Small canteens and takeaways lose a cook to every wok. They need a countertop induction drum stir-fry machine, tilted by hand: the cook loads it, sets heat and drum speed, lets it tumble the food, then tips the drum to empty it. One person must do all this without lifting the drum. The emptied batch and the rinse water must be caught on the machine, and the water must leave through the kitchen's waste pipe. The drum must come off for washing.

It works through whole services in hot, greasy, wet air and is wiped down daily. If it overheats, the heat must go off even when the controller has failed. It is a middle-priced product, and two people carry it in. Processes and suppliers are open.

| Need | Target or limit |
|---|---|
| Batch | 2.5 kg |
| Drum size class | 300 mm |
| Drum speed | up to 40 rpm |
| Torque at the drum | 11 N m |
| Heating | 5 kW |
| Supply | 220 V single phase, 32 A circuit |
| Drum temperature | up to 250 °C |
| Room, with the drum swung through its whole tilt, without cord and waste pipe | 520 wide, 750 deep, 850 mm high |
| Mass | 45 kg at most |
| Hand force to tilt a full drum | 30 N at most |
| Pull on the handle while the drum is held in place | 100 N without slipping |
| Kitchen air | up to 40 °C |
| Waste connection | G1 thread |
| Volume | 1,200 a year |

---

## What the batch and the cook ask for

At 40 rpm the wall presses food outward with 4.19² × 0.148 = 2.6 m/s², a quarter of gravity, so the batch falls back and tumbles. If all of it rode up to axis height, it would need 2.5 × 9.81 × 0.148 = 3.6 N m. The 11 N m leaves the rest for sticky food and friction.

The supply gives 5,100 / 220 = 23 A, inside the 32 A circuit. The hardest load on the tilt gear is the 100 N pull. On a lever 300 mm long it makes 30 N m.

## A head between two uprights

The drum, coil and drive form one head that swings between two uprights. The cook needs three attitudes: mouth up to load, about 30° up to fry, and below level to pour. I give it seven notches, from -30° to +90°, 20° apart.

The tilt axis stands 510 above the table and 263 above the deck. The tail's lowest corner swings to 258 below the axis, so it passes over the deck. Below the head, a shallow well falls toward a basin 298 × 206 × 100, which is to catch batch and rinse water.

| Choice | Taken | Rejected, and why |
|---|---|---|
| Spin drive | worm gearmotor lying across the tail | in line: 86 mm remain between the gearbox face and the deck when the mouth is up, and the motor body alone is 108 long |
| Drum support | spindle behind, two wheels under the mouth | spindle alone: 83 N at 135 mm bends the thin back with 11 N m, reversing every turn |
| Balance | gas spring in an upright | a weight at the front plate: 11 / (9.81 × 0.15) = 7.5 kg, most of the mass margin |
| Holding the tilt | pin in notches | friction clamp: 30 N m at 30 mm radius is 1,000 N of grip on greasy faces |
| Inverter | cabinet, behind the basin | under the coil: 41 mm of height, against 110 for the inverter |

## Turning a drum at 250 °C

The gearmotor gives 11 N m at 45 rpm, and 15 at its peak; its controller holds it to 40 rpm. The 15 mm spindle end has a key seat 3 deep, so I count it as 12 mm: at 15 N m it sees 16 × 15,000 / (π × 12³) = 44 MPa in torsion.

The drum screws onto an M16 × 1.5 nose. Heat comes down the same path. Hub and spindle resist about 2.2 K/W, and I assume 2.5 K/W from there to air at 60 °C: 190 / 4.7 = 40 W, with the front bearing's inner ring near 160 °C. So both 6204 bearings have rings stabilised to 200 °C and high-temperature grease. The inner rings run hotter than the outer ones, which calls for the wide C5 clearance.

The wheels sit on eccentrics with a throw of 1 mm, so they can be set to the spindle's axis.

## Heating a moving wall

The coil is a fixed saddle under the drum, 11 mm from its wall, on a moulded former. It has 20 turns of 10 mm² litz; about 55 A gives 5.5 A/mm². Two fans below cool it. The drum is magnetic 430 steel, so the heat arises in its wall.

A spring leaf presses a graphite shoe on the drum, with a thermistor and a 230 °C cut-out. A 150 °C cut-out watches the coil. Both stand in one 12 V line, which enables the inverter and holds in a two-pole 40 A contactor in its supply. They need no help from the controller. The enable alone would only ask the inverter to stop, and one whose control has failed would heat on. The contactor takes 36 × 110 × 60 of the cabinet, beside the air inlet in the floor.

But the shoe, beside the coil, misses the hot patch of a stopped drum. About 0.47 kg of wall lies over the coil, and it gains 5,000 / (0.47 × 460) = 23 K a second. A standstill relay that senses the drum, not the motor, must open the same contactor within a few seconds. Where its sensor can stand the heat and the coil's field, and how short its delay can be at the lowest drum speed, has to be worked out.

## Tilting with one hand

The head weighs about 20 kg, with its centre 54 behind the axis and 15 below it: up to 11 N m tail-heavy. A 330 N gas spring on a 32 mm crank follows that moment. At 10° up it gives 10.2 N m against 9.9; the worst remainder is 1.0 N m at the pouring notch, if the force stays at 330 N. Food at the lip of a level drum adds 25 N × 0.18 m = 4.5 N m. For friction I allow 50 N in the gas spring, on its 32 mm crank, and 330 N × 0.2 × 15 mm in the pivots: 1.6 + 1.0 = 2.6 N m. All added together, that is 8.1 N m. A lever of 197 would need 8.1 / 0.197 = 41 N at the ball, so the lever is 300 long and needs 27 N. That leaves 0.9 N m for the twisting cables, and for the gas spring's tolerance and its rise in force as it shortens; all three have to be worked out.

The index pin sits 28.5 from the axis, so a 100 N pull puts 1,050 N on it. It bears on both sides of the lever, at 27 MPa in shear. The lever bends at 100 × 271.5 / 76 mm³ = 360 MPa where the pin crosses it, so it is hardened 420. The latch sleeve on it is 242 long and drilled from both ends.

## Pieces at 1,200 a year

This volume pays for tools only where shape demands them. Most of the rest is cut, folded or turned.

| Pieces | Material | Process, and what it asks |
|---|---|---|
| Deck, uprights, panels, head | 304 sheet, 1.0 and 1.5 | laser and bend; inside radii mostly one thickness, large curves rolled |
| Well, basin | 304, 1.0 | drawn; rounded corners and a flange to weld |
| Side panels | 304, 1.0 | embossed, with 30° slopes |
| Cradle for drive and trunnions | 304, 3.0 | laser and bend |
| Drum | 430, 2.0 | spun, non-stick coated |
| Bosses, trunnions, index drum | 304 | turned, some then milled |
| Lever, spindle | 420 | turned, hardened, ground |
| Bearing housing | 6061 | turned; bearing and seal seats in one chucking |
| Coil former | PPS-GF40 | injection moulded |
| Cable bush | silicone | moulded |
| Gaskets | silicone, sponge | die cut |

Gearmotor, inverter, coil, fans, gas spring, bearings, seal, bushes and mains parts are bought.

## Cables, water and access

Five cables climb the left upright and enter the head through a hollow trunnion with a 22 mm smooth liner. They lie untwisted at the frying notch and twist 60° each way. The gas spring stands in the right upright, away from them.

A 12 mm collar stands round the mouth opening, under the drum's rim, and keeps run-off out of the head. The basin drains through a 25 mm hose to a G1 outlet; a wall parts it from the electrics.

## Building and servicing it

Head, uprights and lever are joined on the bench, lowered onto the deck and held by eight M8 bolts from below. Inverter, mains filter, contactor, power supply and speed controller are built on the floor cover and lifted in with it. The drum goes on last. To remove it, a hexagon key through the motor cover holds the spindle, and two ribs on the coil former carry the drum as it slides out. The fan plate drops out from below with the drum in place.

## Check against the brief

| Target | Verdict |
|---|---|
| 2.5 kg, 40 rpm, 11 N m | 2.5 kg not shown: at the frying notch about 4.2 litres fit below the lip, so the food must weigh some 0.6 kg a litre or more, to be tried with real batches; 40 rpm met, the gearmotor turns at 45; 11 N m just missed: the gearmotor is rated at just that, and seal, shoe and wheels take a little of it; a stronger one is needed, its fit in the tail checked and the head balanced anew |
| 300 mm drum | met, 300 outside |
| 5 kW | to be tested: the coil must be matched to the inverter |
| 220 V, 32 A | met, 23 A |
| 250 °C drum | to be tested: the 230 °C cut-out must stay over 20 K cooler than the drum, or it trips first; seal and gearbox may come near their limits |
| Room | met: 457 × 675 × 826, swung, within 520 × 750 × 850; the lever's ball stands highest, at 510 + 300 + 16 |
| 45 kg | about 36 kg estimated; to be weighed |
| 30 N to tilt | not shown: 27 N, with the friction of gas spring and pivots assumed, but without cable twist, the gas spring's tolerance and its rise in force; if these take over 0.9 N m, spring or lever must change; to be tested |
| 100 N pull | pin and lever calculated; the whole path to be tested, and that the machine stays on its feet with the lever upright |
| Heat off without the controller | missed if the drum stops; otherwise provided by two cut-outs and a contactor; to be tested |
| Catching batch and rinse water | to be tested |
| 40 °C air, grease, splashing, daily wiping | to be tested; fans and inverter draw unfiltered air, so filters or a cleaning interval must be settled |
| G1 waste | met: the outlet is a G1 fitting, 18 mm of it outside the flange |
| 1,200 a year | processes suit it; not costed, so the middle price stays unproven until quotes are in |

Three trade-offs are mine, and the first two stay open. Pouring stops 31° below level, and at the pouring notch, 30° below, the lip is 17 behind the basin's edge, so the food must slide off with some forward speed; if it falls short, a chute must lead it over the edge. The inverter has no duct to the rear slots, so cabinet air will run above the kitchen's; how far has to be worked out for a 40 °C kitchen, and a duct added if the inverter can't bear it. Large sheet pieces have their edges brushed, which adds labour.

## A stopped drum can still catch fire

The model below has no standstill relay yet, and still the gearmotor rated at 11 N m. Both hold up release: the first for fire, the second for the brief's torque.

design.py (build123d, millimetres) builds the pieces and their assembly, and ends with product, the parts list, where each made piece names the folder of its shop programs. Its other words: bodies: what moves as one, the first standing still; joins: how the copies of a body hold; joints: a tree, each at 0 in the pose drawn; after: joints that move first; holds_by: the pair that keeps a setting, or hand, or load; stops: copies that meet at the end of a range; loops: pins that close a linkage; couples: gears, screws, belts and cables; springs: their two ends; cables: drawn only; order: each copy with the way it comes from, and how far; show: about six seconds of the product at work; carries: the load of its use; yearly: how many are made in a year; spec: the ratings, loads, sizes and flows of such a product; drives: what moves each axis; tools: tool points with their payload; tolerances: datums, sizes and fits that matter, by piece. Part 1 of 4:

FILE: design.py
"""Countertop induction drum stir-fry machine: 5 kW, drum of 300, tilted by hand."""
import math

from build123d import *


# ---------------------------------------------------------------- sheet and fasteners
SKIN = 1.0  # cabinet and head
SHEET = 1.5  # deck, uprights, front plate and brackets
CLEAR = {3: 3.4, 4: 4.5, 5: 5.5, 6: 6.6, 8: 9}  # clearance holes, ISO 273
PITCH = {3: 0.5, 4: 0.7, 5: 0.8, 6: 1, 8: 1.25, 10: 1.5}
CLINCH = {3: (4.2, 6.3, 1.5), 4: (5.4, 7.9, 2)}  # self-clinching nuts: hole, body, height
STUD_FLANGE, STUD_SHANK = 1, 2  # weld studs: flange, and where the thread begins
THICK_WASHER = {3: 1}  # DIN 7349
RING_T = 1  # tongue of a ring terminal
NUT = {3: (5.5, 2.4, 3.7), 4: (7, 3.2, 5), 5: (8, 4.7, 4.7), 6: (10, 4.5, 6)}  # across flats, thread, height
SUNK_HEAD = 2.24  # ISO 10642: the head, in diameters

# ---------------------------------------------------------------- cabinet
DECK_W, DECK_D, DECK_Z, SKIRT, NOSE_R = 430, 640, 247, 31, 10
SKIRT_Z, UNDER_DECK = DECK_Z - SKIRT, DECK_Z - SHEET
WELL_W, WELL_D, WELL_Y, WELL_DEPTH, WELL_CORNER, WELL_R = 322, 560, 5, 12, 14, 3
WELL_RISE = 3  # the rear half of the floor falls 1 in 100 toward the basin
BASIN_W, BASIN_D, BASIN_Y, BASIN_CORNER, BASIN_R = 298, 206, -119, 30, 20
BASIN_DEPTH = 100
PAN_LAP = 8  # flange of well and basin under the sheet above
WELL_Z = DECK_Z - WELL_DEPTH
BASIN_Z = WELL_Z - BASIN_DEPTH
FOOT_D, FOOT_H, FOOT_X, FOOT_Y = 36, 28, 168, (-229, 281)
PAD_T, GUSSET_T, GUSSET_X = 2, 2, 125  # rubber under each foot, and a plate above it
INSIDE_X = DECK_W / 2 - SHEET - SKIN  # inner face of the side panels
FASCIA_Y, FASCIA_LEAN, BAND_Z, PLINTH_Z = -268, 19, (68, 102), 41
BAND_Y = FASCIA_Y - (SKIRT_Z - BAND_Z[1]) * math.tan(math.radians(FASCIA_LEAN))
FASCIA_LINE = [(FASCIA_Y, SKIRT_Z), (BAND_Y, BAND_Z[1]), (BAND_Y, BAND_Z[0]), (FASCIA_Y, PLINTH_Z), (FASCIA_Y, FOOT_H)]
SEAM_Y, BACK_Y, SIDE_TOP = -250, 300, 242
STEPS, STEP_Z, STEP_DEPTH, STEP_SLOPE = [(396, 158, 14), (360, 122, 12), (284, 46, 8)], 119, 1.5, 30  # pressed rectangles: length, height, corner
RAILS = (78, 54)  # return flanges of fascia and rear panel
RAIL_Y = (FASCIA_Y + RAILS[0], BACK_Y - RAILS[1])
COVER_LAP, COVER_LIP = 16, 20  # service cover
COVER_SCREWS = [(x, y) for y in (RAIL_Y[0] - COVER_LAP / 2, RAIL_Y[1] + COVER_LAP / 2) for x in (-195, 0, 195)]
STIFFENER_X, STIFFENER_W, STIFFENER_H = 193.5, 36, 20
CROSS_Y, CROSS_W, CROSS_H = 7, 40, 22  # cross member, which takes a side push on the uprights
VENT, VENT_PITCH, VENT_COUNT, INLET_Y, OUTLET_Z = (40, 5), (46, 10), (3, 10), -50, 90  # air slots in floor and rear panel

# ---------------------------------------------------------------- drain and electrics in the cabinet
DRAIN_X, DRAIN_THREAD, DRAIN_HOLE, DRAIN_DROP, DRAIN_FALL = 92, 33.2, 34, 47, 2  # G1 waste
SUMP_D, SUMP_DEPTH, WASTE_D = 58, 2, 52  # the waste's flange lies under the basin's floor
WASTE_GASKET_T, WASTE_GAP = 1, 0.8
DRAIN_Z = BASIN_Z - SUMP_DEPTH + WASTE_GAP
HOSE_D, HOSE_BORE, HOSE_START, HOSE_KNEE_Y, HOSE_END_Y = 32, 25, 22, 240, 286  # it falls to its knee, and runs level onto the outlet
HOSE_L = (HOSE_KNEE_Y - BASIN_Y) / math.cos(math.radians(DRAIN_FALL)) - HOSE_START
HOSE_EXIT_Z = DRAIN_Z - DRAIN_DROP - (HOSE_KNEE_Y - BASIN_Y) * math.tan(math.radians(DRAIN_FALL))
OUTLET_FLANGE, OUTLET_OUT, OUTLET_IN, OUTLET_TAIL, OUTLET_BORE = 6, 24, 12, 42, 20  # G1 bulkhead fitting, for the kitchen's waste pipe
SPLASH_X, SPLASH_H, SPLASH_FOOT, WEEP_D = 68, 80, 14, 6  # a wall parts the drain from the electrics, and the floor on its wet side weeps
FLOOR_WEEPS = [(DRAIN_X + 20, y) for y in (-170, 30, 230)]
MAINS_X = -172  # the row of mains parts along the left wall
GLAND_AT, BREAKER_AT, FUSE_AT, EARTH_AT = (MAINS_X, 70), (MAINS_X, 160), (-115, 170), (-140, 105)  # x and z on the rear panel
BREAKER_SCREW = 26
INVERTER_AT, INVERTER_W, INVERTER_L, INVERTER_H, SINK_H = (-36, 130), 170, 200, 110, 42
INVERTER_EARS = [(x, y) for x in (-93, 93) for y in (-80, 80)]
STRIP_Y, FILTER_Y, SUPPLY_Y, CONTROLLER_Y, COVER_EARTH_AT = 185, 95, -25, -128, (-140, 170)
POLE, UNIT_EAR, SUPPLY_SCREW = 11.5, 48, 27.5
FILTER_END, FILTER_POLES, FILTER_POLE_Z = 40, (-15, 15), 26
UNIT_SCREWS = [(INVERTER_AT[0] + x, INVERTER_AT[1] + y) for x, y in INVERTER_EARS] + [(MAINS_X, y + s * UNIT_EAR) for y in (FILTER_Y, CONTROLLER_Y) for s in (-1, 1)]
STRIP_SCREWS = [(MAINS_X + s * POLE / 2, STRIP_Y) for s in (-1, 1)]
SUPPLY_SCREWS = [(MAINS_X, SUPPLY_Y + s * SUPPLY_SCREW) for s in (-1, 1)]
CONTACTOR_AT, CONTACTOR_H, CONTACTOR_POLE = (-122, -28), 60, (9, 34)  # between the mains parts and the air inlet; its terminals lie so far from its middle
CONTACTOR_SCREWS = [(CONTACTOR_AT[0], CONTACTOR_AT[1] + s * UNIT_EAR) for s in (-1, 1)]
EAR_T = 2

# ---------------------------------------------------------------- control panel (z outward from the fascia)
PANEL_Z, BEZEL, BEZEL_R, BEZEL_T, BORDER = 157, (126, 64), 7, 4.5, 4
PANE_T, WINDOW, WINDOW_Y = 1.5, (42, 17), 3
KNOB_D, KNOB_H, KNOB_X, KNOB_Y = 24, 14, 38.5, -1
GASKET_T, GASKET_GAP = 1.5, THICK_WASHER[3]  # sponge, squeezed to the washers on the studs
PANEL_STUDS = [(x, y) for x in (-51, 51) for y in (-21, 21)]
BOARD, BOARD_T, BOARD_CORNER, STANDOFF = (116, 60), 1.6, 2, 8
BOARD_PLUGS = {"supply": (-37, -22), "head": (-12, -22), "motor": (28, -22), "inverter": (26, 22), "contactor": (-26, 22)}
SHAFT_HOLE, DISPLAY_CUT = 9, (44, 18, 3.5)
PANE_Z = GASKET_GAP + BEZEL_T - PANE_T
KNOB_Z = GASKET_GAP + BEZEL_T + 1
BOARD_Z = -SKIN - STANDOFF - BOARD_T
ENCODER_H, ENCODER_SHAFT, KNOB_SCREW_Z = 6.5, 20, 4  # EC11, shaft 6 with a flat
ENCODER_PINS, ENCODER_LUG = [(-2.5, -7.5), (0, -7.5), (2.5, -7.5), (-2.5, 7), (2.5, 7)], 5.6

# ---------------------------------------------------------------- uprights (x outward from the outer face, z from the deck)
UPRIGHT_X, UPRIGHT_T, UPRIGHT_H, UPRIGHT_FOOT, UPRIGHT_TOP, UPRIGHT_R = 213, 24, 307, 152, 80, 20
TOE, TOE_H, TOE_R, COVE_R, CHEEK_H = 48, 14, 7, 14, 28
PIVOT_Y, PIVOT_Z = 92, 510
PIVOT_H = PIVOT_Z - DECK_Z
FOOT_PLATE_T, FOOT_BOLTS, WELD_CHAMFER = 8, (-56, -28, 28, 56), 1.5
CABLE_WAY, CABLE_WAY_X = (34, 16), -17  # an oval through foot plate, deck and stiffener
CABLE_HOLES = {"coil out": (0, -11, 6.5), "coil back": (0, 11, 6.5), "earth": (3.3, 0, 3.6), "motor": (-3.3, 3.6, 5), "signal": (-3.3, -3.6, 5)}  # x, y and d in the bush
PLUG_LIP, PLUG_STAND = 0.7, 4  # the cable bush stands above the foot plate, so that water leaves by the weep
UPRIGHT_WEEP = (8, 4)
FOOT_SEAL, SEAL_CORD, SEAL_GROOVE = (131, 27), 2, (2.5, 1.5)  # O-ring 90 x 2 round the bolts and the cables; its groove's width and depth
ACCESS_D, ACCESS_HOLE, ACCESS_SCREW_R, ACCESS_GASKET_T, ACCESS_GAP = 78, 52, 33, 1, 0.8
WINDOW_R, HATCH_HALF, HATCH_Z, HATCH_TOP = (34, 20), 46, (29, 225, 303), (36, 16)  # the gas spring's window and its cover
HATCH_SCREWS = [(y, z) for z in (45, 215) for y in (-40, 40)]

# ---------------------------------------------------------------- tilt axis (z outward from an upright's outer face)
TILT = 30  # the drum's axis above level
LATCHED = (-30, -10, 10, 30, 50, 70, 90)  # seven notches, from pouring to mouth up; at the first the grip is over 120 from the upright
COLLAR_D = 30  # between the head and the right upright
TRUNNION_D, TRUNNION_PLAY, TRUNNION_BORE, LEFT_COLLAR_D = 30, 0.12, 25, 34
STUB_D, STUB_FLAT = 25, 11  # the right trunnion's end in the head
BUSH_D, BUSH_L, BUSH_FLANGE, BUSH_T = 34, 9, 42, 2  # flanged bush 30 x 34: so short that its play lets a welded trunnion stand 0.75 degrees askew
RIGHT_BOSS_D, LEFT_BOSS_D, LEFT_BOSS_Z, LEFT_END, LEFT_FLOAT = 70, 48, -34, -22, 1.5
LINER_BORE, LINER_FLANGE, LINER_T = 22, 28, 1.5
INDEX_D, INDEX_H, INDEX_BORE, INDEX_DEPTH, INDEX_HOLE = 64, 23.5, 44, 21, 6
INDEX_SCREW_R, INDEX_SCREWS = 27, (-85, -5, 45)
HUB_BORE, HUB_Z, HUB_NECK, HUB_FLAT, HUB_KEY_L, HUB_KEY_Z = 17, (-21.5, 18.5), 26, 11.5, 16, -9
THRUST_Z, THRUST_T, END_PLAY = 1.5, 1, 0.3  # the play is on each side
PIVOT_CLIP_D, PIVOT_CLIP_T, PIVOT_GROOVE = 28.6, 1.5, 1.6  # DIN 471 30
LEVER_Z, LEVER_LEAD, LEVER_D, BALL_AT, BALL_D, BALL_SEAT = 10.5, 8, 10, 300, 32, 13
NECK_D, NECK_AT, NECK_BORE = 12, 249, 8.2
SLEEVE_FROM, SLEEVE_TO, SLEEVE_BORE, SLEEVE_NOSE, SLEEVE_WAIST, SLEEVE_TOP = 19.5, 261, 10.2, 13, 12.2, 15
WAIST_AT, GRIP_AT, GRIP_D, FLANGE_D, FLANGE_T = 40, 201, 17, 26, 3
SPRING_L, SPRING_FREE, SPRING_D, SPRING_WIRE, SPRING_COILS, SPRING_BORE = 32, 52, 12.2, 1, 10, 12.5
PIN_D, PIN_L, PIN_AT, LATCH_LIFT, NOTCH_W, SLOT_W = 5, 20, 28.5, 7, 5.2, 13.8
LEVER_END = BALL_AT - BALL_SEAT
SLOT_TAIL_W, SLOT_TAIL = 9, 14  # past the pouring stop the slot runs on, narrower, and drains

# ---------------------------------------------------------------- counterbalance in the right upright
# The head is tail-heavy by up to 11 N m. A gas spring of 330 N on a crank leaves about 1 N m of that, which its own friction all but holds.
ARM_R, ARM_LAG, ARM_W, ARM_T, ARM_EYE = 32, 14, 16, 3, 38  # the crank points ARM_LAG under the drum's tail, toward the head's centre of mass
STRUT_DROP, LUG_W = 208, 50  # the lower pin, under the tilt axis
STRUT_L, STRUT_STROKE, STRUT_TUBE, STRUT_ROD, STRUT_BODY = 225, 80, 15, 6, 110  # gas spring 6/15, fitted rod down
STRUT_EYE, STRUT_EYE_T, STRUT_HOLE, STRUT_END = 12, 6, 6.1, 16
STRUT_PIN_D, STRUT_COLLAR, STRUT_PLAY, E_CLIP = 6, (10, 0.8), 0.2, (5, 11, 0.7)  # DIN 6799 5: groove, outside, thickness

# ---------------------------------------------------------------- head (z along the drum toward its mouth, y up)
LIFT = 16  # the drum's axis above the tilt axis
HEAD_R, CROWN_Y, FRONT, REAR = 174, 5, 154, -151
CORNER_R, CORNER_Y, STEP_X, STEP_Y, APRON_Y = 50, -146, 129, -155, -174
BOX_X, BOX_Y, BOX_FRONT, BOX_LAP = 107, -214, 128, 14
SLOT, SLOT_PITCH, SLOT_COUNT, SLOT_Z = (24, 5), (36, 9.5), (7, 4), -8
FAN_PLATE, FAN_PLATE_Z, FAN_Z = (194, 256), -12, (45, -70)
GRILLE_D, GRILLE_PITCH, GRILLE_SLOT, GRILLE_RINGS, GRILLE_SPOKE = 88, 7.5, 4.5, 5, 4
FAN_S, FAN_T, FAN_P = 92, 25, 82.5  # 92 mm fan, holes at 82.5
FAN_STUDS = [(x * FAN_P / 2, z + s * FAN_P / 2) for z in FAN_Z for x in (-1, 1) for s in (-1, 1)]
BOX_WINDOW, HOOK_X, HOOK_L, HOOK_H, HOOK_REACH = (158, -131, 103), 62, 26, 7, 8  # width and ends of the opening; two hooks slide over its front edge
PLATE_FLANGE, PLATE_SCREWS = (50, 21), [(x, BOX_Y + 12) for x in (-15, 15)]  # a tongue of the fan plate is screwed from behind
HEAD_WEEP, HEAD_WEEP_X = (12, 6), 85  # at the foot of the rear plate
JUNCTION, JUNCTION_AT, JUNCTION_SCREW = (24, 96), (-64, FAN_PLATE_Z), 42
JUNCTION_STUDS = [(JUNCTION_AT[0], JUNCTION_AT[1] + s * JUNCTION_SCREW) for s in (-1, 1)]
JUNCTION_PLUGS = {"front fan": (4, -32), "drum": (4, -16), "coil": (4, 0), "cut-out": (4, 16), "rear fan": (4, 32), "harness": (-5, 0), "drum cut-out": (-5, 28)}
MOUTH_HOLE, MOUTH_COLLAR_H = 306, 12  # a collar stands up under the rim ring, and keeps what runs off it out of the head
CRADLE_T, CRADLE_Z, CRADLE_NOSE, CRADLE_LOW, CRADLE_TOP = 3, -125, 30, -62, 48
CRADLE_FLANGE = (280, 21)  # keeps the drum from sinking when it stands mouth up
GUARD_X, GUARD_LOW, GUARD_L = -154, -70, 105  # between the cables and the drum
TONGUE_L, TIE_T, DOWN_TONGUE, REAR_TONGUE = 20, 1.2, (3, 20), (-21, 10)  # the cables are tied to two tongues of the guard: middle and width
WALL_X = HEAD_R - SKIN  # inner face of the shell

# ---------------------------------------------------------------- drum and its drive
DRUM_D, DRUM_T, MOUTH, MOUTH_D, RIM_D, RIM_Z = 300, 2, 179, 290, 330, 157
DRUM_BACK, DRUM_CORNER, NECK_L = -90, 30, 22
BAR_L, BAR_H, BAR_Z, BAR_ANGLE = 190, 22, 45, 55  # stirring bar
DRUM_HUB_D, DRUM_HUB_FLANGE, DRUM_HUB_L, NOSE_THREAD, NOSE_PITCH, REGISTER_L = 36, 70, 28, 16, 1.5, 8
ENTRY_CONE, NOSE_CONE = 4, 2  # they find each other while the drum lies on the former's skids
BEARING_BORE, BEARING_D, BEARING_W, RING_SHOULDER, BEARING_Z = 20, 47, 14, 41, (-142, -168)  # 6204
SEAL_D, SEAL_W = 35, 7  # DIN 3760 20 x 35 x 7
HOUSING_D, HOUSING_NOSE, HOUSING_FRONT = 80, 46, -120
CLIP_D, CLIP_T, CLIP_GROOVE = 49.5, 1.75, 2  # DIN 472 47
GEAR_Z, GEAR_W, SPIGOT_D, GEAR_BOLT_R, OUTPUT_D, WORM_Y = -177, 58, 55, 32.5, 15, -30  # size 030 worm gearbox
MOTOR_D, MOTOR_END = 90, -151
KEY_W, KEY_L, KEY_DEPTH, KEY_Z, SPINDLE_END = 5, 25, 3, -200, -236  # DIN 6885
SOCKET_AF, SOCKET_L, KEY_HOLE = 8, 10, 10.5  # a hexagon key through the motor cover holds the spindle while the drum is screwed on or off
GEAR_BOLTS = [(x * GEAR_BOLT_R * math.sqrt(0.5), y * GEAR_BOLT_R * math.sqrt(0.5)) for x in (-1, 1) for y in (-1, 1)]
HOOD_X, HOOD_Y, HOOD_Z, HOOD_BEVEL, HOOD_FLANGE = (-155, 96), (-80, 48), -255, 24, 18  # motor cover
HOOD_SCREWS = [(x, y) for x in (-135, 75) for y in (HOOD_Y[0] - 11, HOOD_Y[1] + 11)]
CAPACITOR_AT, CAPACITOR_EAR, MOTOR_GROMMET_AT, HEAD_EARTH_AT = (68, -35), 31, (-118, 29), (-118, -24)
HOUSING_HOLE = 86  # for a grommet round the bearing housing
REAR_NUTS = [*HOOD_SCREWS, (CAPACITOR_AT[0], CAPACITOR_AT[1] - CAPACITOR_EAR), *PLATE_SCREWS]
WHEEL_D, WHEEL_W, WHEEL_Z, WHEEL_ANGLE, THROW = 36, 10, 135, 45, 1
WHEEL_BORE, WHEEL_BEARING_D, WHEEL_BEARING_W = 12, 28, 8  # 6001
WHEEL_BACK, WHEEL_CLIP_D, WHEEL_CLIP_T, WHEEL_GROOVE = -3.5, 29.4, 1.2, (-1.4, -0.1)  # DIN 472 28
WHEEL_AT = (DRUM_D + WHEEL_D) / 2 - 0.04  # its eccentric is set to a gauge on the spindle's nose, and the drum's weight presses on it

# ---------------------------------------------------------------- induction coil
FORMER_R, FORMER_T, FORMER_L, COIL_Z, EAR_X, LEDGE_Y = 158, 3, 212, 13, 146, -104
LITZ, COIL_PITCH, COIL_TURNS, COIL_EYE = 6, 3.6, 20, 28  # litz of 10 mm2, pressed to 3.3 wide and wound on edge
COIL_R = FORMER_R + FORMER_T
FERRITE_R, FERRITE_L, FERRITE_W, FERRITE_T = COIL_R + LITZ, 60, 15, 5
COIL_SCREWS = [(x, COIL_Z + z) for x in (-137, 137) for z in (-70, 70)]
BRACKET_W, BRACKET_H, BRACKET_REACH = 30, 24, 46
SKID_X, SKID_Y, SKID_T = 114, -103, 2  # two ribs, 3 from the drum, carry it while it is slid in
MICA_PAD = (36, 24, 1)  # behind a ferrite, out of the field: it leaves 8 mm of creepage round the coil's thermistor and cut-out

# ---------------------------------------------------------------- drum's sensor
# A leaf presses a graphite shoe on the drum with about 3 N, where its wall comes off the coil. The shoe carries the thermistor and a cut-out.
SHOE_ANGLE, SHOE_Z, SHOE_L, SHOE_W, SHOE_T, SHOE_WEAR = -18, -25, 40, 20, 6, 2
LEAF_T, LEAF_W, LEAF_FOOT, LEAF_FREE = 0.8, 24, 24, 2.5  # bent LEAF_FREE degrees further than it sits
SHOE_SCREWS, EAR_SHEET, LUG_T = (-12, 12), 0.8, 0.6  # the half-inch thermostat's holes and bracket, and the thermistor's ring
LEAF_R = DRUM_D / 2 + SHOE_T + LEAF_T
LEAF_SCREWS = [(LEAF_R - 15, y) for y in (-6, 6)]

UP = (Align.CENTER, Align.CENTER, Align.MIN)
DOWN = (Align.CENTER, Align.CENTER, Align.MAX)
PLAN = Plane((0, 0, 0), (1, 0, 0), (0, -1, 0))  # x and z, seen from below or from the front


# ================================================================ sections
def sheet_section(points, t, radii=None):
    """Folded sheet, t thick, to the left of a line through its corners. radii: inside radius by corner; one thickness elsewhere."""
    corners = [Vector(p) for p in points]
    ways = [(b - a).normalized() for a, b in zip(corners, corners[1:])]
    lefts = [Vector(-w.Y, w.X) for w in ways]
    with BuildSketch() as section:
        with BuildLine():
            for depth in (0, t):
                last = corners[0] + lefts[0] * depth
                for k in range(1, len(ways)):
                    before, after, inside = ways[k - 1], ways[k], (radii or {}).get(k, t)
                    r = inside + (t - depth if before.cross(after).Z > 0 else depth)
                    corner = corners[k] + (lefts[k - 1] + lefts[k]) * (depth / (1 + before.dot(after)))
                    setback = r * math.tan(math.radians(before.get_angle(after)) / 2)
                    if (corner - before * setback - last).length > 1e-6:
                        Line(last, corner - before * setback)
                    last = corner + after * setback
                    TangentArc(corner - before * setback, last, tangent=before)
                Line(last, corners[-1] + lefts[-1] * depth)
            Line(corners[0], corners[0] + lefts[0] * t)
            Line(corners[-1], corners[-1] + lefts[-1] * t)
        make_face()
    return section.sketch


def outline(*corners):
    """A closed shape through corners (x, y), or (x, y, radius) where one is rounded."""
    with BuildSketch() as shape:
        with BuildLine():
            Polyline(*[c[:2] for c in corners], close=True)
        make_face()
        for x, y, r in (c for c in corners if len(c) == 3):
            fillet(shape.vertices().sort_by_distance((x, y, 0))[0], r)
    return shape.sketch


def chamfered(steps):
    """Diameters and heights (d, z) of a turned piece; a third number breaks that corner by so much."""
    points = []
    for k, (d, z, *broken) in enumerate(steps):
        here = Vector(d / 2, z)
        near = [Vector(s[0] / 2, s[1]) for s in (steps[k - 1], steps[(k + 1) % len(steps)])]
        points += [here + (n - here).normalized() * broken[0] for n in near] if broken else [here]
    return [(2 * p.X, p.Y) for p in points]


def half_section(steps):
    """The half section of a turned piece, to revolve about z."""
    return Plane.XZ * outline(*[(d / 2, z) for d, z in chamfered(steps)])


def polar(r, angle):
    return r * math.cos(math.radians(angle)), r * math.sin(math.radians(angle))


def pan_form(width, length, corner, depth, floor_r, rise, grow, margin=40):
    """The punch that draws a pan, with its blank holder at z = 0; grown by the sheet it is the pan's outside."""
    with BuildPart() as form:
        with BuildSketch():
            RectangleRounded(width + 2 * grow, length + 2 * grow, corner + grow)
        floor = -depth - grow
        extrude(amount=floor)
        if rise:
            slope = outline((-length, 0), (-length, floor), (0, floor, 1000 + grow), (length, floor + 2 * rise), (length, 0))
            extrude(Plane.YZ * slope, width, both=True, mode=Mode.INTERSECT)
        low = form.edges().filter_by(lambda e: e.center().Z < floor + rise + 0.1)
        fillet(low.filter_by(lambda e: e.center().X ** 2 + e.center().Y ** 2 > (min(width, length) / 4) ** 2), floor_r + grow)
        with Locations((0, 0, -grow)):
            Box(width + 2 * margin, length + 2 * margin, 20 + grow, align=UP)
        shoulder = form.faces().filter_by(Plane.XY).sort_by(Axis.Z)[1].inner_wires()[0]
        fillet(shoulder.edges(), WELL_R + SKIN - grow)
    return form.part


def sump_form(grow):
    """The boss on the basin's punch that sinks the waste's seat; grown by the sheet it is the seat's underside."""
    floor, run = SKIN - BASIN_DEPTH - grow, SUMP_DEPTH / math.tan(math.radians(STEP_SLOPE))
    r = SUMP_D / 2 + grow * math.tan(math.radians(STEP_SLOPE / 2))
    with BuildPart() as form:
        section = outline((0, floor - SUMP_DEPTH), (r, floor - SUMP_DEPTH, 3 + grow), (r + run, floor, 4 - grow), (r + run + 3, floor), (r + run + 3, floor + 5), (0, floor + 5))
        revolve(Plane.XZ * section, Axis.Z)
    return Pos(DRAIN_X, 0) * form.part


def lip_outline(width, length, corner, lap=0):
    """Where a pan's shoulder runs out into its flange, or lap further out."""
    out = WELL_R + SKIN + lap
    with BuildSketch() as lip:
        RectangleRounded(width + 2 * out, length + 2 * out, corner + out)
    return lip.sketch


# ================================================================ cabinet
WELL_FORM = (WELL_W, WELL_D, WELL_CORNER, WELL_DEPTH - SHEET, WELL_R, WELL_RISE)
BASIN_FORM = (BASIN_W, BASIN_D, BASIN_CORNER, BASIN_DEPTH - SKIN, BASIN_R, 0)
PANEL_Y = FASCIA_Y - (SKIRT_Z - PANEL_Z) * math.tan(math.radians(FASCIA_LEAN))
PANEL = Pos(0, PANEL_Y, PANEL_Z) * Rot(90 - FASCIA_LEAN, 0, 0)


def cable_way(grow=0):
    with BuildSketch() as oval:
        SlotOverall(CABLE_WAY[0] + 2 * grow, CABLE_WAY[1] + 2 * grow, 90)
    return oval.sketch


def make_deck():
    half_w, half_d, bend = DECK_W / 2, DECK_D / 2, 2 * SHEET
    with BuildPart() as deck:
        extrude(Plane.YZ * sheet_section([(half_d, -SKIRT), (half_d, 0), (-half_d, 0), (-half_d, -SKIRT)], SHEET, {2: NOSE_R - SHEET}), half_w - bend, both=True)
        sides = Plane.XZ.offset(bend - half_d) * sheet_section([(half_w, -SKIRT), (half_w, 0), (-half_w, 0), (-half_w, -SKIRT)], SHEET)
        extrude(sides, DECK_D - bend - NOSE_R, dir=(0, -1, 0))
        for x in (-half_w, half_w - SHEET):  # the side skirts close the corners
            with BuildSketch(Plane.YZ.offset(x)):
                add(outline((-half_d, -SKIRT), (half_d, -SKIRT), (half_d, 0), (-half_d, 0, NOSE_R)))
                Rectangle(2 * DECK_D, 2 * bend, mode=Mode.SUBTRACT)
            extrude(amount=SHEET)
        with Locations((0, SHEET / 2 - half_d, -SKIRT), (0, half_d - SHEET / 2, -SKIRT)):
            Box(DECK_W - bend - 0.4, SHEET, SKIRT - NOSE_R, align=UP)
        with BuildSketch():
            with Locations((0, WELL_Y)):
                add(lip_outline(*WELL_FORM[:3]))
            with Locations(*[(s * STIFFENER_X, PIVOT_Y + y) for s in (-1, 1) for y in FOOT_BOLTS]):
                Circle(CLEAR[8] / 2 + 0.5)  # room to align the pivots
            with Locations((-UPRIGHT_X - CABLE_WAY_X, PIVOT_Y)):
                add(cable_way(0.5))
        extrude(amount=-SHEET, mode=Mode.SUBTRACT)
    return deck.part


def make_well():
    with BuildPart() as well:
        add(pan_form(*WELL_FORM, SKIN))
        add(pan_form(*WELL_FORM, 0), mode=Mode.SUBTRACT)
        extrude(lip_outline(*WELL_FORM[:3], PAN_LAP), -WELL_DEPTH - 1, mode=Mode.INTERSECT)
        extrude(Pos(0, BASIN_Y - WELL_Y) * lip_outline(*BASIN_FORM[:3]), -WELL_DEPTH - 1, mode=Mode.SUBTRACT)
    return well.part


def make_basin():
    with BuildPart() as basin:
        add(pan_form(*BASIN_FORM, SKIN) + sump_form(SKIN))
        add(pan_form(*BASIN_FORM, 0) + sump_form(0), mode=Mode.SUBTRACT)
        extrude(lip_outline(*BASIN_FORM[:3], PAN_LAP), -BASIN_DEPTH - SUMP_DEPTH - 1, mode=Mode.INTERSECT)
        with Locations((DRAIN_X, 0, -BASIN_DEPTH)):
            Cylinder(DRAIN_HOLE / 2, 10, mode=Mode.SUBTRACT)
    return basin.part


SIDE_L = BACK_Y - SEAM_Y


def side_form(sunk, margin=20):
    """The die under a side panel: its face is the panel's, or lies deeper by sunk."""
    shift, run = sunk * math.tan(math.radians(STEP_SLOPE / 2)), STEP_DEPTH / math.tan(math.radians(STEP_SLOPE))
    with BuildPart() as form:
        with Locations((0, (FOOT_H + SIDE_TOP) / 2 - STEP_Z, -sunk)):
            Box(SIDE_L + 2 * margin, SIDE_TOP - FOOT_H + 2 * margin, 20 - sunk, align=DOWN)
        for k, (length, height, corner) in enumerate(STEPS):
            raised = k == 1
            out = run - shift if raised else shift
            with BuildSketch(Plane.XY.offset(-sunk - STEP_DEPTH * raised)):
                RectangleRounded(length + 2 * out, height + 2 * out, corner + out)
            extrude(amount=STEP_DEPTH if raised else -STEP_DEPTH, taper=90 - STEP_SLOPE, mode=Mode.ADD if raised else Mode.SUBTRACT)
        inner = form.edges().filter_by(lambda e: abs(e.center().X) < STEPS[0][0] / 2 + 5 and abs(e.center().Y) < STEPS[0][1] / 2 + 5)
        fillet(inner.group_by(Axis.Z)[-1], 4 - sunk)
        fillet(form.edges().filter_by(lambda e: abs(e.center().Z + sunk + STEP_DEPTH) < 1e-4), 3 + sunk)
    return form.part


def make_side_panel():
    with BuildPart() as panel:
        add(side_form(0, 0))
        add(side_form(SKIN), mode=Mode.SUBTRACT)
    return panel.part


def rail_holes(k):
    """Holes in the front (0) or rear (1) return flange, for the feet and the service cover."""
    with BuildSketch() as holes:
        with Locations((-FOOT_X, FOOT_Y[k]), (FOOT_X, FOOT_Y[k])):
            Circle(13 / 2)
        with Locations(*COVER_SCREWS[3 * k:3 * k + 3]):
            Circle(CLINCH[4][0] / 2)
    return Pos(0, 0, FOOT_H) * holes.sketch


def panel_holes(stud_d):
    """Openings for display, shafts and studs behind the pane."""
    with BuildSketch() as holes:
        with Locations((0, WINDOW_Y)):
            RectangleRounded(*DISPLAY_CUT)
        with Locations((-KNOB_X, KNOB_Y), (KNOB_X, KNOB_Y)):
            Circle(SHAFT_HOLE / 2)
        with Locations(*PANEL_STUDS):
            Circle(stud_d / 2)
    return holes.sketch


def make_fascia():
    with BuildPart() as fascia:
        extrude(Plane.YZ * sheet_section([(SHEET - DECK_D / 2, SKIRT_Z), *FASCIA_LINE, (RAIL_Y[0], FOOT_H)], SKIN), INSIDE_X, both=True)
        extrude(PANEL * panel_holes(CLEAR[3]), -SKIN, mode=Mode.SUBTRACT)
        extrude(rail_holes(0), SKIN, mode=Mode.SUBTRACT)
    return fascia.part


def make_fascia_cheek():
    seam = SEAM_Y - 0.4
    with BuildPart() as cheek:
        extrude(outline((seam, SIDE_TOP), (FASCIA_Y, SIDE_TOP), *FASCIA_LINE, (seam, FOOT_H)), SKIN, dir=(0, 0, 1))
    return cheek.part


def make_rear_panel():
    with BuildPart() as panel:
        extrude(Plane.YZ * sheet_section([(RAIL_Y[1], FOOT_H), (BACK_Y, FOOT_H), (BACK_Y, SKIRT_Z), (DECK_D / 2 - SHEET, SKIRT_Z)], SKIN), INSIDE_X, both=True)
        extrude(rail_holes(1), SKIN, mode=Mode.SUBTRACT)
        with BuildSketch(PLAN.offset(-BACK_Y)):
            with Locations((INVERTER_AT[0], OUTLET_Z)):
                with GridLocations(*VENT_PITCH, *VENT_COUNT):
                    SlotOverall(*VENT)
            with Locations(GLAND_AT):
                Circle(25.2 / 2)  # M25 gland
            with Locations(FUSE_AT):
                Circle(12.2 / 2)
            with Locations((DRAIN_X, HOSE_EXIT_Z)):
                Circle(DRAIN_HOLE / 2)
            with Locations(BREAKER_AT):
                RectangleRounded(32, 37, 1)
                with GridLocations(1, 2 * BREAKER_SCREW, 1, 2):
                    Circle(CLEAR[3] / 2)
        extrude(amount=SKIN, mode=Mode.SUBTRACT)
    return panel.part


def make_stiffener():
    half, front, back = STIFFENER_W / 2, FASCIA_Y - PIVOT_Y, BACK_Y - PIVOT_Y
    with BuildPart() as channel:
        extrude(PLAN.offset(-back) * sheet_section([(half, -STIFFENER_H), (half, 0), (-half, 0), (-half, -STIFFENER_H)], SHEET), back - front, dir=(0, -1, 0))
        with Locations(*[(0, y) for y in FOOT_BOLTS]):
            Hole(CLEAR[8] / 2 + 0.5)
        extrude(Pos(STIFFENER_X - UPRIGHT_X - CABLE_WAY_X, 0) * cable_way(0.5), -SHEET, mode=Mode.SUBTRACT)
    return channel.part


def make_cross_member():
    half = CROSS_W / 2
    with BuildPart() as channel:
        extrude(Plane.YZ * sheet_section([(half, -CROSS_H), (half, 0), (-half, 0), (-half, -CROSS_H)], SHEET), INSIDE_X, both=True)
    return channel.part


def foot_gusset(wall, depth, foot_y):
    """A plate in the corner of a return flange, from this wall inward, that leads a foot's load into the side panel."""
    with BuildPart() as plate:
        with BuildSketch():
            add(outline((GUSSET_X, wall), (INSIDE_X, wall), (INSIDE_X, wall + depth), (GUSSET_X + 20, wall + depth), (GUSSET_X, wall + depth / 2)))
            with Locations((FOOT_X, foot_y)):
                Circle(14 / 2, mode=Mode.SUBTRACT)
        extrude(amount=GUSSET_T / 2, both=True)
    return plate.part


def make_front_gusset():
    return foot_gusset(FASCIA_Y + 2 * SKIN, RAILS[0] - COVER_LAP, FOOT_Y[0])


def make_rear_gusset():
    return foot_gusset(BACK_Y - 2 * SKIN, COVER_LAP - RAILS[1], FOOT_Y[1])


def make_service_cover():
    half, length = INSIDE_X - STEP_DEPTH - 1, RAIL_Y[1] - RAIL_Y[0]
    with BuildPart() as cover:
        with Locations((0, sum(RAIL_Y) / 2)):
            Box(2 * half - 4 * SKIN, length + 2 * COVER_LAP, SKIN, align=UP)
        extrude(PLAN.offset(2 - RAIL_Y[1]) * sheet_section([(-half, COVER_LIP), (-half, 0), (half, 0), (half, COVER_LIP)], SKIN), length - 4, dir=(0, -1, 0))
        with BuildSketch():
            with Locations(*[(s * (half - 2 * SKIN), y) for s in (-1, 1) for y in (RAIL_Y[0] + 1, RAIL_Y[1] - 1)]):
                Rectangle(4, 2)  # bend reliefs
            with Locations((INVERTER_AT[0], INLET_Y)):
                with GridLocations(*VENT_PITCH, *VENT_COUNT):
                    SlotOverall(*VENT)
            for spots, d in ((COVER_SCREWS, 5.5), (UNIT_SCREWS + CONTACTOR_SCREWS, CLINCH[4][0]), (STRIP_SCREWS, CLINCH[3][0]), (SUPPLY_SCREWS, CLEAR[3]), (FLOOR_WEEPS, WEEP_D)):
                with Locations(*spots):
                    Circle(d / 2)
        extrude(amount=SKIN, mode=Mode.SUBTRACT)
    return cover.part


def make_splash_wall():
    with BuildPart() as wall:
        section = sheet_section([(SPLASH_X, SPLASH_H), (SPLASH_X, 0), (SPLASH_X + SPLASH_FOOT, 0)], SKIN)
        extrude(PLAN.offset(2 - RAIL_Y[1]) * section, RAIL_Y[1] - RAIL_Y[0] - 4, dir=(0, -1, 0))
    return wall.part


# ================================================================ control panel
PANE = (BEZEL[0] - 2 * BORDER, BEZEL[1] - 2 * BORDER, BEZEL_R - BORDER + 0.5)
BEZEL_EDGE = 2
GASKET = (BEZEL[0] - 2, BEZEL[1] - 2, BEZEL_R - 1)
GASKET_HOLES = {9.6: PANEL_STUDS, 6.4: [(-KNOB_X, KNOB_Y), (KNOB_X, KNOB_Y)]}  # round the washers, and tight on the encoders' bushes
KNOB_BORE, KNOB_DEPTH = 6.1, 12
KNOB_STEPS = [(KNOB_BORE, 0), (KNOB_D, 0, 0.5), (KNOB_D, KNOB_H, 1), (0, KNOB_H), (0, KNOB_DEPTH), (KNOB_BORE, KNOB_DEPTH)]


def make_bezel():
    with BuildPart() as bezel:
        with BuildSketch():
            RectangleRounded(*BEZEL, BEZEL_R)
        extrude(amount=BEZEL_T)
        fillet(bezel.edges().group_by(Axis.Z)[-1], BEZEL_EDGE)
        with BuildSketch(Plane.XY.offset(BEZEL_T)):
            RectangleRounded(*PANE)
        extrude(amount=-PANE_T, mode=Mode.SUBTRACT)
        extrude(panel_holes(3), BEZEL_T, mode=Mode.SUBTRACT)
    return bezel.part


def make_panel_gasket():
    with BuildPart() as gasket:
        with BuildSketch():
            RectangleRounded(*GASKET)
            with Locations((0, WINDOW_Y)):
                RectangleRounded(*DISPLAY_CUT, mode=Mode.SUBTRACT)
            for d, spots in GASKET_HOLES.items():
                with Locations(*spots):
                    Circle(d / 2, mode=Mode.SUBTRACT)
        extrude(amount=GASKET_T)
    return gasket.part


def make_pane():
    with BuildPart() as pane:
        with BuildSketch():
            RectangleRounded(PANE[0] - 0.6, PANE[1] - 0.6, PANE[2])
            with Locations((0, WINDOW_Y)):
                RectangleRounded(*WINDOW, 2, mode=Mode.SUBTRACT)
            with Locations((-KNOB_X, KNOB_Y), (KNOB_X, KNOB_Y)):
                Circle(SHAFT_HOLE / 2, mode=Mode.SUBTRACT)
        extrude(amount=PANE_T)
    return pane.part


def make_display_window():
    with BuildPart() as window:
        with BuildSketch():
            RectangleRounded(WINDOW[0] - 0.1, WINDOW[1] - 0.1, 2)
        extrude(amount=PANE_T)
    return window.part


def make_knob():
    with BuildPart() as knob:
        revolve(half_section(KNOB_STEPS), Axis.Z)
        with Locations(Location((0, 0, KNOB_SCREW_Z), (90, 0, 0))):
            Cylinder(3 / 2, KNOB_D, align=UP, mode=Mode.SUBTRACT)  # set screw from below
    return knob.part


def make_control_board():
    with BuildPart() as board:
        with BuildSketch():
            RectangleRounded(*BOARD, BOARD_CORNER)
            with Locations(*PANEL_STUDS):
                Circle(3.2 / 2, mode=Mode.SUBTRACT)
            with Locations(*[Location((x, KNOB_Y), 180) for x in (-KNOB_X, KNOB_X)]):
                with Locations(*ENCODER_PINS):
                    Circle(1 / 2, mode=Mode.SUBTRACT)
                with Locations((-ENCODER_LUG, 0), (ENCODER_LUG, 0)):
                    SlotOverall(2.8, 1.5, 90, mode=Mode.SUBTRACT)
        extrude(amount=BOARD_T)
    return board.part


def make_junction_board():
    with BuildPart() as board:
        with BuildSketch():
            RectangleRounded(*JUNCTION, BOARD_CORNER)
            with Locations((0, -JUNCTION_SCREW), (0, JUNCTION_SCREW)):
                Circle(3.2 / 2, mode=Mode.SUBTRACT)
        extrude(amount=BOARD_T)
    return board.part


# ================================================================ uprights
RIM_LINE = [(UPRIGHT_FOOT / 2, CHEEK_H), (UPRIGHT_TOP / 2, UPRIGHT_H), (-UPRIGHT_TOP / 2, UPRIGHT_H), (-UPRIGHT_FOOT / 2, CHEEK_H)]
FOOT_HALF = UPRIGHT_FOOT / 2 - SHEET
BOLT_X = STIFFENER_X - UPRIGHT_X
ACCESS_SCREWS = [polar(ACCESS_SCREW_R, a) for a in (90, 210, 330)]
INDEX_BOLTS = [polar(INDEX_SCREW_R, a) for a in INDEX_SCREWS]
LUG_Z = PIVOT_H - STRUT_DROP


def upright_outline():
    """What the rim and the cheeks enclose, in y and z."""
    lean = math.atan((UPRIGHT_FOOT - UPRIGHT_TOP) / 2 / (UPRIGHT_H - CHEEK_H))
    top, high, r = UPRIGHT_TOP / 2 - SHEET * math.tan(math.pi / 4 - lean / 2), UPRIGHT_H - SHEET, UPRIGHT_R - SHEET
    knee = high - (FOOT_HALF - top) / math.tan(lean)
    return outline((FOOT_HALF, 0), (FOOT_HALF, knee), (top, high, r), (-top, high, r), (-FOOT_HALF, knee), (-FOOT_HALF, 0))


def make_upright_rim():
    with BuildPart() as rim:
        extrude(Plane.YZ * sheet_section(RIM_LINE, SHEET, {1: UPRIGHT_R - SHEET, 2: UPRIGHT_R - SHEET}), UPRIGHT_T, dir=(-1, 0, 0))
    return rim.part


def make_upright_cheek():
    top = CHEEK_H - 0.3
    with BuildPart() as cheek:
        extrude(outline((0, 0), (0, top), (-UPRIGHT_T, top), (-UPRIGHT_T, TOE_H, COVE_R - 0.5), (-TOE, TOE_H, TOE_R), (-TOE, 0)), SHEET, dir=(0, 0, 1))
    return cheek.part


def make_rear_cheek():
    with BuildPart() as cheek:
        add(make_upright_cheek())
        with BuildSketch():
            with Locations((-UPRIGHT_T / 2, FOOT_PLATE_T + UPRIGHT_WEEP[1] / 2)):
                SlotOverall(*UPRIGHT_WEEP)
        extrude(amount=SHEET, mode=Mode.SUBTRACT)
    return cheek.part


def inner_plate(openings):
    line = [(-UPRIGHT_T, UPRIGHT_H), (-UPRIGHT_T, TOE_H), (-TOE, TOE_H), (-TOE, 0)]
    with BuildPart() as plate:
        extrude(PLAN * sheet_section(line, SHEET, {1: COVE_R - 0.5, 2: TOE_R - SHEET}), FOOT_HALF, both=True)
        extrude(Plane.YZ * upright_outline(), TOE + 1, dir=(-1, 0, 0), mode=Mode.INTERSECT)
        extrude(Plane.YZ * openings, TOE, dir=(-1, 0, 0), mode=Mode.SUBTRACT)
    return plate.part


def make_right_inner_plate():
    top, low = WINDOW_R
    lean = math.degrees(math.asin((top - low) / STRUT_DROP))
    with BuildSketch() as openings:
        for r, z in ((top, PIVOT_H), (low, LUG_Z)):
            with Locations((0, z)):
                Circle(r)
        (x0, y0), (x1, y1) = polar(low, -lean), polar(top, -lean)
        add(outline((x0, LUG_Z + y0), (x1, PIVOT_H + y1), (-x1, PIVOT_H + y1), (-x0, LUG_Z + y0)))
        with Locations(*HATCH_SCREWS):
            Circle(CLINCH[4][0] / 2)
    return inner_plate(openings.sketch)


def make_left_inner_plate():
    with BuildSketch() as opening:
        with Locations((0, PIVOT_H)):
            Circle(LEFT_BOSS_D / 2 + 0.1)
    return inner_plate(opening.sketch)


def make_spring_cover():
    (low, knee, top), (half, r) = HATCH_Z, HATCH_TOP
    with BuildPart() as cover:
        with BuildSketch():
            add(outline((-HATCH_HALF, low, 6), (HATCH_HALF, low, 6), (HATCH_HALF, knee), (half, top, r), (-half, top, r), (-HATCH_HALF, knee)))
            with Locations((0, PIVOT_H)):
                Circle(COLLAR_D / 2 + 1, mode=Mode.SUBTRACT)
            with Locations(*HATCH_SCREWS):
                Circle(CLEAR[4] / 2, mode=Mode.SUBTRACT)
        extrude(amount=SHEET)
    return cover.part

def outer_plate(opening, screws, screw_d):
    with BuildPart() as plate:
        with BuildSketch(Plane.YZ):
            add(upright_outline())
            with Locations((0, PIVOT_H)):
                Circle(opening / 2, mode=Mode.SUBTRACT)
                with Locations(*screws):
                    Circle(screw_d / 2, mode=Mode.SUBTRACT)
        extrude(amount=-SHEET)
    return plate.part


def make_right_outer_plate():
    return outer_plate(INDEX_BORE + 0.2, INDEX_BOLTS, CLEAR[5])


def make_left_outer_plate():
    return outer_plate(ACCESS_HOLE, ACCESS_SCREWS, CLINCH[4][0])


def foot_plate_outline():
    with BuildSketch() as shape:
        with Locations((-SHEET, 0)):
            Rectangle(TOE - 2 * SHEET - 0.1, 2 * FOOT_HALF, align=(Align.MAX, Align.CENTER))
    return shape.sketch


def make_blind_foot_plate():  # under the right upright, which has no cables
    with BuildPart() as plate:
        extrude(foot_plate_outline(), FOOT_PLATE_T)
        chamfer(plate.edges().group_by(Axis.Z)[0], WELD_CHAMFER)
        with BuildSketch():
            with Locations((BOLT_X, 0)):
                SlotOverall(FOOT_SEAL[0] + SEAL_GROOVE[0], FOOT_SEAL[1] + SEAL_GROOVE[0], 90)
                SlotOverall(FOOT_SEAL[0] - SEAL_GROOVE[0], FOOT_SEAL[1] - SEAL_GROOVE[0], 90, mode=Mode.SUBTRACT)
        extrude(amount=SEAL_GROOVE[1], mode=Mode.SUBTRACT)
        with Locations(*[(BOLT_X, y) for y in FOOT_BOLTS]):
            Hole(8 / 2)
    return plate.part


def make_foot_plate():
    with BuildPart() as plate:
        add(make_blind_foot_plate())
        extrude(Pos(CABLE_WAY_X, 0) * cable_way(), FOOT_PLATE_T, mode=Mode.SUBTRACT)
    return plate.part


def make_access_cover():
    with BuildPart() as cover:
        Cylinder(ACCESS_D / 2, SHEET, align=UP)
        with Locations(*ACCESS_SCREWS):
            Hole(CLEAR[4] / 2)
    return cover.part


def make_access_gasket():
    with BuildPart() as gasket:
        Cylinder(ACCESS_D / 2, ACCESS_GASKET_T, align=UP)
        Hole(ACCESS_HOLE / 2)
        with Locations(*ACCESS_SCREWS):
            Hole(CLEAR[4] / 2)
    return gasket.part


PLUG_GRIP, PLUG_FLANGE = 2 * SHEET + FOOT_PLATE_T, 2


def make_cable_bush():  # slit with a knife from its rim to each hole, so that it opens round the wired harness
    with BuildPart() as bush:
        extrude(cable_way(PLUG_FLANGE), -PLUG_FLANGE)
        extrude(cable_way(0.2), PLUG_GRIP)
        extrude(Plane.XY.offset(PLUG_GRIP) * cable_way(PLUG_LIP), PLUG_STAND, taper=15)
        for x, y, d in CABLE_HOLES.values():
            with Locations((x, y)):
                Hole(d / 2)
    return bush.part


# ================================================================ tilt axis and latch
JOURNAL = TRUNNION_D - TRUNNION_PLAY
SHELL_Z = HEAD_R - UPRIGHT_X  # the head's side, from the upright's outer face
STUB_Z = SHELL_Z - SKIN - CRADLE_T - 1.5
BOSS_Z = THRUST_Z + BUSH_T - BUSH_L
ARM_FACE = BOSS_Z - BUSH_T - END_PLAY  # the crank and a circlip hold the hub, and with it the head, on the right boss
RIGHT_CLIP_Z = THRUST_Z + THRUST_T + END_PLAY
LEFT_SEAT_END = LEFT_BOSS_Z + BUSH_L - BUSH_T
LEFT_CLIP_Z = LEFT_SEAT_END + LEFT_FLOAT
SHANK_D, TRUNNION_END = HUB_BORE - 0.04, INDEX_DEPTH - 0.6


def clip_groove(clip_z):
    """The corners of a pivot circlip's groove, which is wider than the clip on its unloaded side."""
    low, high = clip_z + PIVOT_CLIP_T - PIVOT_GROOVE, clip_z + PIVOT_CLIP_T
    return [(JOURNAL, low), (PIVOT_CLIP_D, low), (PIVOT_CLIP_D, high), (JOURNAL, high)]


RIGHT_BOSS_STEPS = [(BUSH_D, BOSS_Z, 0.8), (RIGHT_BOSS_D, BOSS_Z, 0.5), (RIGHT_BOSS_D, -SHEET, 0.5), (INDEX_BORE - 0.05, -SHEET), (INDEX_BORE - 0.05, THRUST_Z, 0.3), (BUSH_D, THRUST_Z, 0.3)]
LEFT_BOSS_STEPS = [(BUSH_D, LEFT_BOSS_Z, 0.8), (LEFT_BOSS_D, LEFT_BOSS_Z, 0.5), (LEFT_BOSS_D, LEFT_END, 0.5), (BUSH_FLANGE, LEFT_END, 0.5), (BUSH_FLANGE, LEFT_SEAT_END), (BUSH_D, LEFT_SEAT_END)]
RIGHT_TRUNNION_STEPS = [(0, STUB_Z), (STUB_D, STUB_Z, 0.5), (STUB_D, SHELL_Z), (COLLAR_D, SHELL_Z), (COLLAR_D, HUB_Z[0], 1), (SHANK_D, HUB_Z[0]), (SHANK_D, TRUNNION_END, 1), (0, TRUNNION_END)]
LEFT_COLLAR_Z = LEFT_BOSS_Z - BUSH_T - LEFT_FLOAT
LEFT_TRUNNION_STEPS = [(TRUNNION_BORE, STUB_Z, 0.5), (TRUNNION_D, STUB_Z, 0.5), (TRUNNION_D, SHELL_Z), (LEFT_COLLAR_D, SHELL_Z), (LEFT_COLLAR_D, LEFT_COLLAR_Z, 0.3), (JOURNAL, LEFT_COLLAR_Z),
                       *clip_groove(LEFT_CLIP_Z), (JOURNAL, LEFT_END, 0.5), (TRUNNION_BORE, LEFT_END, 0.5)]
LINER_D = TRUNNION_BORE + 0.08
LINER_STEPS = [(LINER_BORE, STUB_Z - 1, 0.8), (LINER_D, STUB_Z - 1, 0.3), (LINER_D, LEFT_END), (LINER_FLANGE, LEFT_END), (LINER_FLANGE, LEFT_END + LINER_T, 0.3), (LINER_BORE, LEFT_END + LINER_T, 1.2)]
INDEX_STEPS = [(INDEX_BORE, 0, 0.3), (INDEX_D, 0, 0.5), (INDEX_D, INDEX_H, 1), (INDEX_HOLE, INDEX_H), (INDEX_HOLE, INDEX_DEPTH), (INDEX_BORE, INDEX_DEPTH)]
HUB_STEPS = [(HUB_BORE, HUB_Z[0], 1), (HUB_NECK, HUB_Z[0], 0.5), (HUB_NECK, ARM_FACE), (JOURNAL, ARM_FACE), *clip_groove(RIGHT_CLIP_Z), (JOURNAL, HUB_Z[1], 1), (HUB_BORE, HUB_Z[1], 0.5)]
KEYWAY_TO = HUB_BORE / 2 + 2.3  # DIN 6885
ARM_PIN = polar(ARM_R, 180 + LEVER_LEAD - ARM_LAG)  # with the lever along x
E_CLIP_Z, E_GROOVE = STRUT_COLLAR[1] + STRUT_EYE_T + 2 * STRUT_PLAY, 0.8
STRUT_JOURNAL, STRUT_PIN_END = STRUT_HOLE - 0.15, E_CLIP_Z + E_GROOVE + 1.5
STRUT_PIN_STEPS = [(0, -ARM_T), (STRUT_PIN_D, -ARM_T, 0.8), (STRUT_PIN_D, 0), (STRUT_COLLAR[0], 0), STRUT_COLLAR, (STRUT_JOURNAL, STRUT_COLLAR[1]), (STRUT_JOURNAL, E_CLIP_Z), (E_CLIP[0], E_CLIP_Z),
                   (E_CLIP[0], E_CLIP_Z + E_GROOVE), (STRUT_JOURNAL, E_CLIP_Z + E_GROOVE), (STRUT_JOURNAL, STRUT_PIN_END, 0.5), (0, STRUT_PIN_END)]
LEVER_SHANK = LEVER_D - 0.03  # hardened and ground
LEVER_TAIL = -TRUNNION_D / 2
LEVER_STEPS = [(0, LEVER_TAIL), (LEVER_SHANK, LEVER_TAIL, 0.8), (LEVER_SHANK, NECK_AT, 0.3), (8, NECK_AT), (8, LEVER_END + 11, 0.8), (0, LEVER_END + 11)]
NECK_STEPS = [(NECK_BORE, NECK_AT), (NECK_D, NECK_AT, 0.3), (NECK_D, LEVER_END, 0.3), (NECK_BORE, LEVER_END)]
SPRING_AT = NECK_AT - SPRING_L
SLEEVE_STEPS = [(SLEEVE_BORE, SLEEVE_FROM), (SLEEVE_NOSE, SLEEVE_FROM, 0.5), (SLEEVE_NOSE, WAIST_AT), (SLEEVE_WAIST, WAIST_AT + 2), (SLEEVE_WAIST, GRIP_AT), (SLEEVE_TOP, GRIP_AT, 0.4),
                (SLEEVE_TOP, SLEEVE_TO), (SPRING_BORE, SLEEVE_TO), (SPRING_BORE, SPRING_AT), (SLEEVE_BORE, SPRING_AT)]
COLLAR_STEPS = [(SLEEVE_TOP + 0.1, 0), (FLANGE_D, 0, 0.6), (FLANGE_D, FLANGE_T, 0.6), (SLEEVE_TOP + 0.1, FLANGE_T)]
NOTCHES = [180 - LEVER_LEAD - tilt for tilt in LATCHED]  # from the rear, over the top
NOTCH_AT, NOTCH_DEPTH, INDEX_TAP, LEVER_FLAT, FLAT_W = PIN_AT - 0.3, INDEX_H - 2, 12, 0.5, 6
LEVER_HOLE, PIN_HOLE = LEVER_D, PIN_D - 0.03  # reamed: a slip fit and a press fit
TRUNNION_HOLE = LEVER_D + 0.2  # the key lines it up with the hub's, and the set screw takes up its play
PIN_WAY, PIN_WAY_AT = (LATCH_LIFT + PIN_D, PIN_D + 0.1), PIN_AT + LATCH_LIFT / 2


def make_right_boss():
    with BuildPart() as boss:
        revolve(half_section(RIGHT_BOSS_STEPS), Axis.Z)
        with Locations(*[Location((x, y, BOSS_Z), (180, 0, 0)) for x, y in INDEX_BOLTS]):
            CounterSinkHole(CLEAR[5] / 2, 5 * SUNK_HEAD / 2, counter_sink_angle=90)
    return boss.part


def make_left_boss():
    with BuildPart() as boss:
        revolve(half_section(LEFT_BOSS_STEPS), Axis.Z)
    return boss.part


def make_right_trunnion():
    with BuildPart() as trunnion:
        revolve(half_section(RIGHT_TRUNNION_STEPS), Axis.Z)
        with Locations((0, 0, LEVER_Z)):
            Cylinder(TRUNNION_HOLE / 2, COLLAR_D, rotation=(0, 90, 0), mode=Mode.SUBTRACT)
            Cylinder(5 / 2, INDEX_DEPTH, align=UP, mode=Mode.SUBTRACT)
        with BuildSketch(Plane.YZ.offset(HUB_BORE / 2 - KEY_DEPTH)):
            with Locations((0, HUB_KEY_Z)):
                SlotOverall(HUB_KEY_L, KEY_W, 90)
        extrude(amount=KEY_W, mode=Mode.SUBTRACT)
        with Locations((STUB_FLAT + STUB_D / 2, 0, SHELL_Z)):
            Box(STUB_D, STUB_D, SHELL_Z - STUB_Z, align=DOWN, mode=Mode.SUBTRACT)  # a flat clocks it in the cradle
    return trunnion.part


def make_left_trunnion():
    with BuildPart() as trunnion:
        revolve(half_section(LEFT_TRUNNION_STEPS), Axis.Z)
    return trunnion.part


def make_trunnion_liner():
    with BuildPart() as liner:
        revolve(half_section(LINER_STEPS), Axis.Z)
    return liner.part


def make_index_drum():
    with BuildPart() as drum:
        revolve(half_section(INDEX_STEPS), Axis.Z)
        for angle, side in ((NOTCHES[0], -1), (NOTCHES[-1], 1)):  # the lever's slot, cut from each of its ends
            with BuildSketch(Plane((0, 0, LEVER_Z), polar(1, angle + 90), polar(1, angle))):
                with Locations((side * INDEX_D / 4, 0)):
                    SlotCenterToCenter(INDEX_D / 2, SLOT_W)
                if side < 0:
                    with Locations((SLOT_TAIL / 2, 0)):
                        SlotCenterToCenter(SLOT_TAIL, SLOT_TAIL_W)
            extrude(amount=INDEX_D, mode=Mode.SUBTRACT)
        with BuildSketch():
            with Locations(*[Location(polar(NOTCH_AT + 5, a), a) for a in NOTCHES]):
                SlotCenterToCenter(10, NOTCH_W)
        extrude(amount=NOTCH_DEPTH, mode=Mode.SUBTRACT)
        with Locations(*INDEX_BOLTS):
            Cylinder(5 / 2, INDEX_TAP, align=UP, mode=Mode.SUBTRACT)
    return drum.part


def make_lever_hub():
    with BuildPart() as hub:
        revolve(half_section(HUB_STEPS), Axis.Z)
        with Locations((0, 0, LEVER_Z)):
            Cylinder(LEVER_HOLE / 2, 2 * TRUNNION_D, rotation=(0, 90, 0), mode=Mode.SUBTRACT)
        with Locations((KEYWAY_TO / 2, 0, HUB_Z[0])):
            Box(KEYWAY_TO, KEY_W, HUB_Z[1] - HUB_Z[0], align=UP, mode=Mode.SUBTRACT)
        with Locations((-HUB_FLAT - HUB_NECK / 2, 0, ARM_FACE)):
            Box(HUB_NECK, HUB_NECK, ARM_FACE - HUB_Z[0], align=DOWN, mode=Mode.SUBTRACT)  # a flat clocks the crank
    return hub.part


def flatted_hole(d, flat, turn):
    """The laser-cut hole for a stub with a flat, which faces this way."""
    with BuildSketch() as hole:
        Circle(d / 2 + 0.1)
        with Locations(Location(polar(flat + 0.1 + d / 2, turn), turn)):
            Rectangle(d, d, mode=Mode.SUBTRACT)
    return hole.sketch


def make_balance_crank():
    with BuildPart() as crank:
        with BuildSketch():
            Circle(ARM_EYE / 2)
            SlotCenterPoint(Vector(ARM_PIN) / 2, ARM_PIN, ARM_W)
            add(flatted_hole(HUB_NECK, HUB_FLAT, 180), mode=Mode.SUBTRACT)
            with Locations(ARM_PIN):
                Circle(STRUT_PIN_D / 2 + 0.05, mode=Mode.SUBTRACT)
        extrude(amount=ARM_T)
    return crank.part


def make_gas_spring_lug():
    with BuildPart() as lug:
        with BuildSketch():
            add(outline((-LUG_W / 2, FOOT_PLATE_T), (LUG_W / 2, FOOT_PLATE_T), (ARM_W / 2, LUG_Z + ARM_W / 2, 5), (-ARM_W / 2, LUG_Z + ARM_W / 2, 5)))
            with Locations((0, LUG_Z)):
                Circle(STRUT_PIN_D / 2 + 0.05, mode=Mode.SUBTRACT)
        extrude(amount=ARM_T)
    return lug.part


def make_gas_spring_pin():
    with BuildPart() as pin:
        revolve(half_section(STRUT_PIN_STEPS), Axis.Z)
    return pin.part
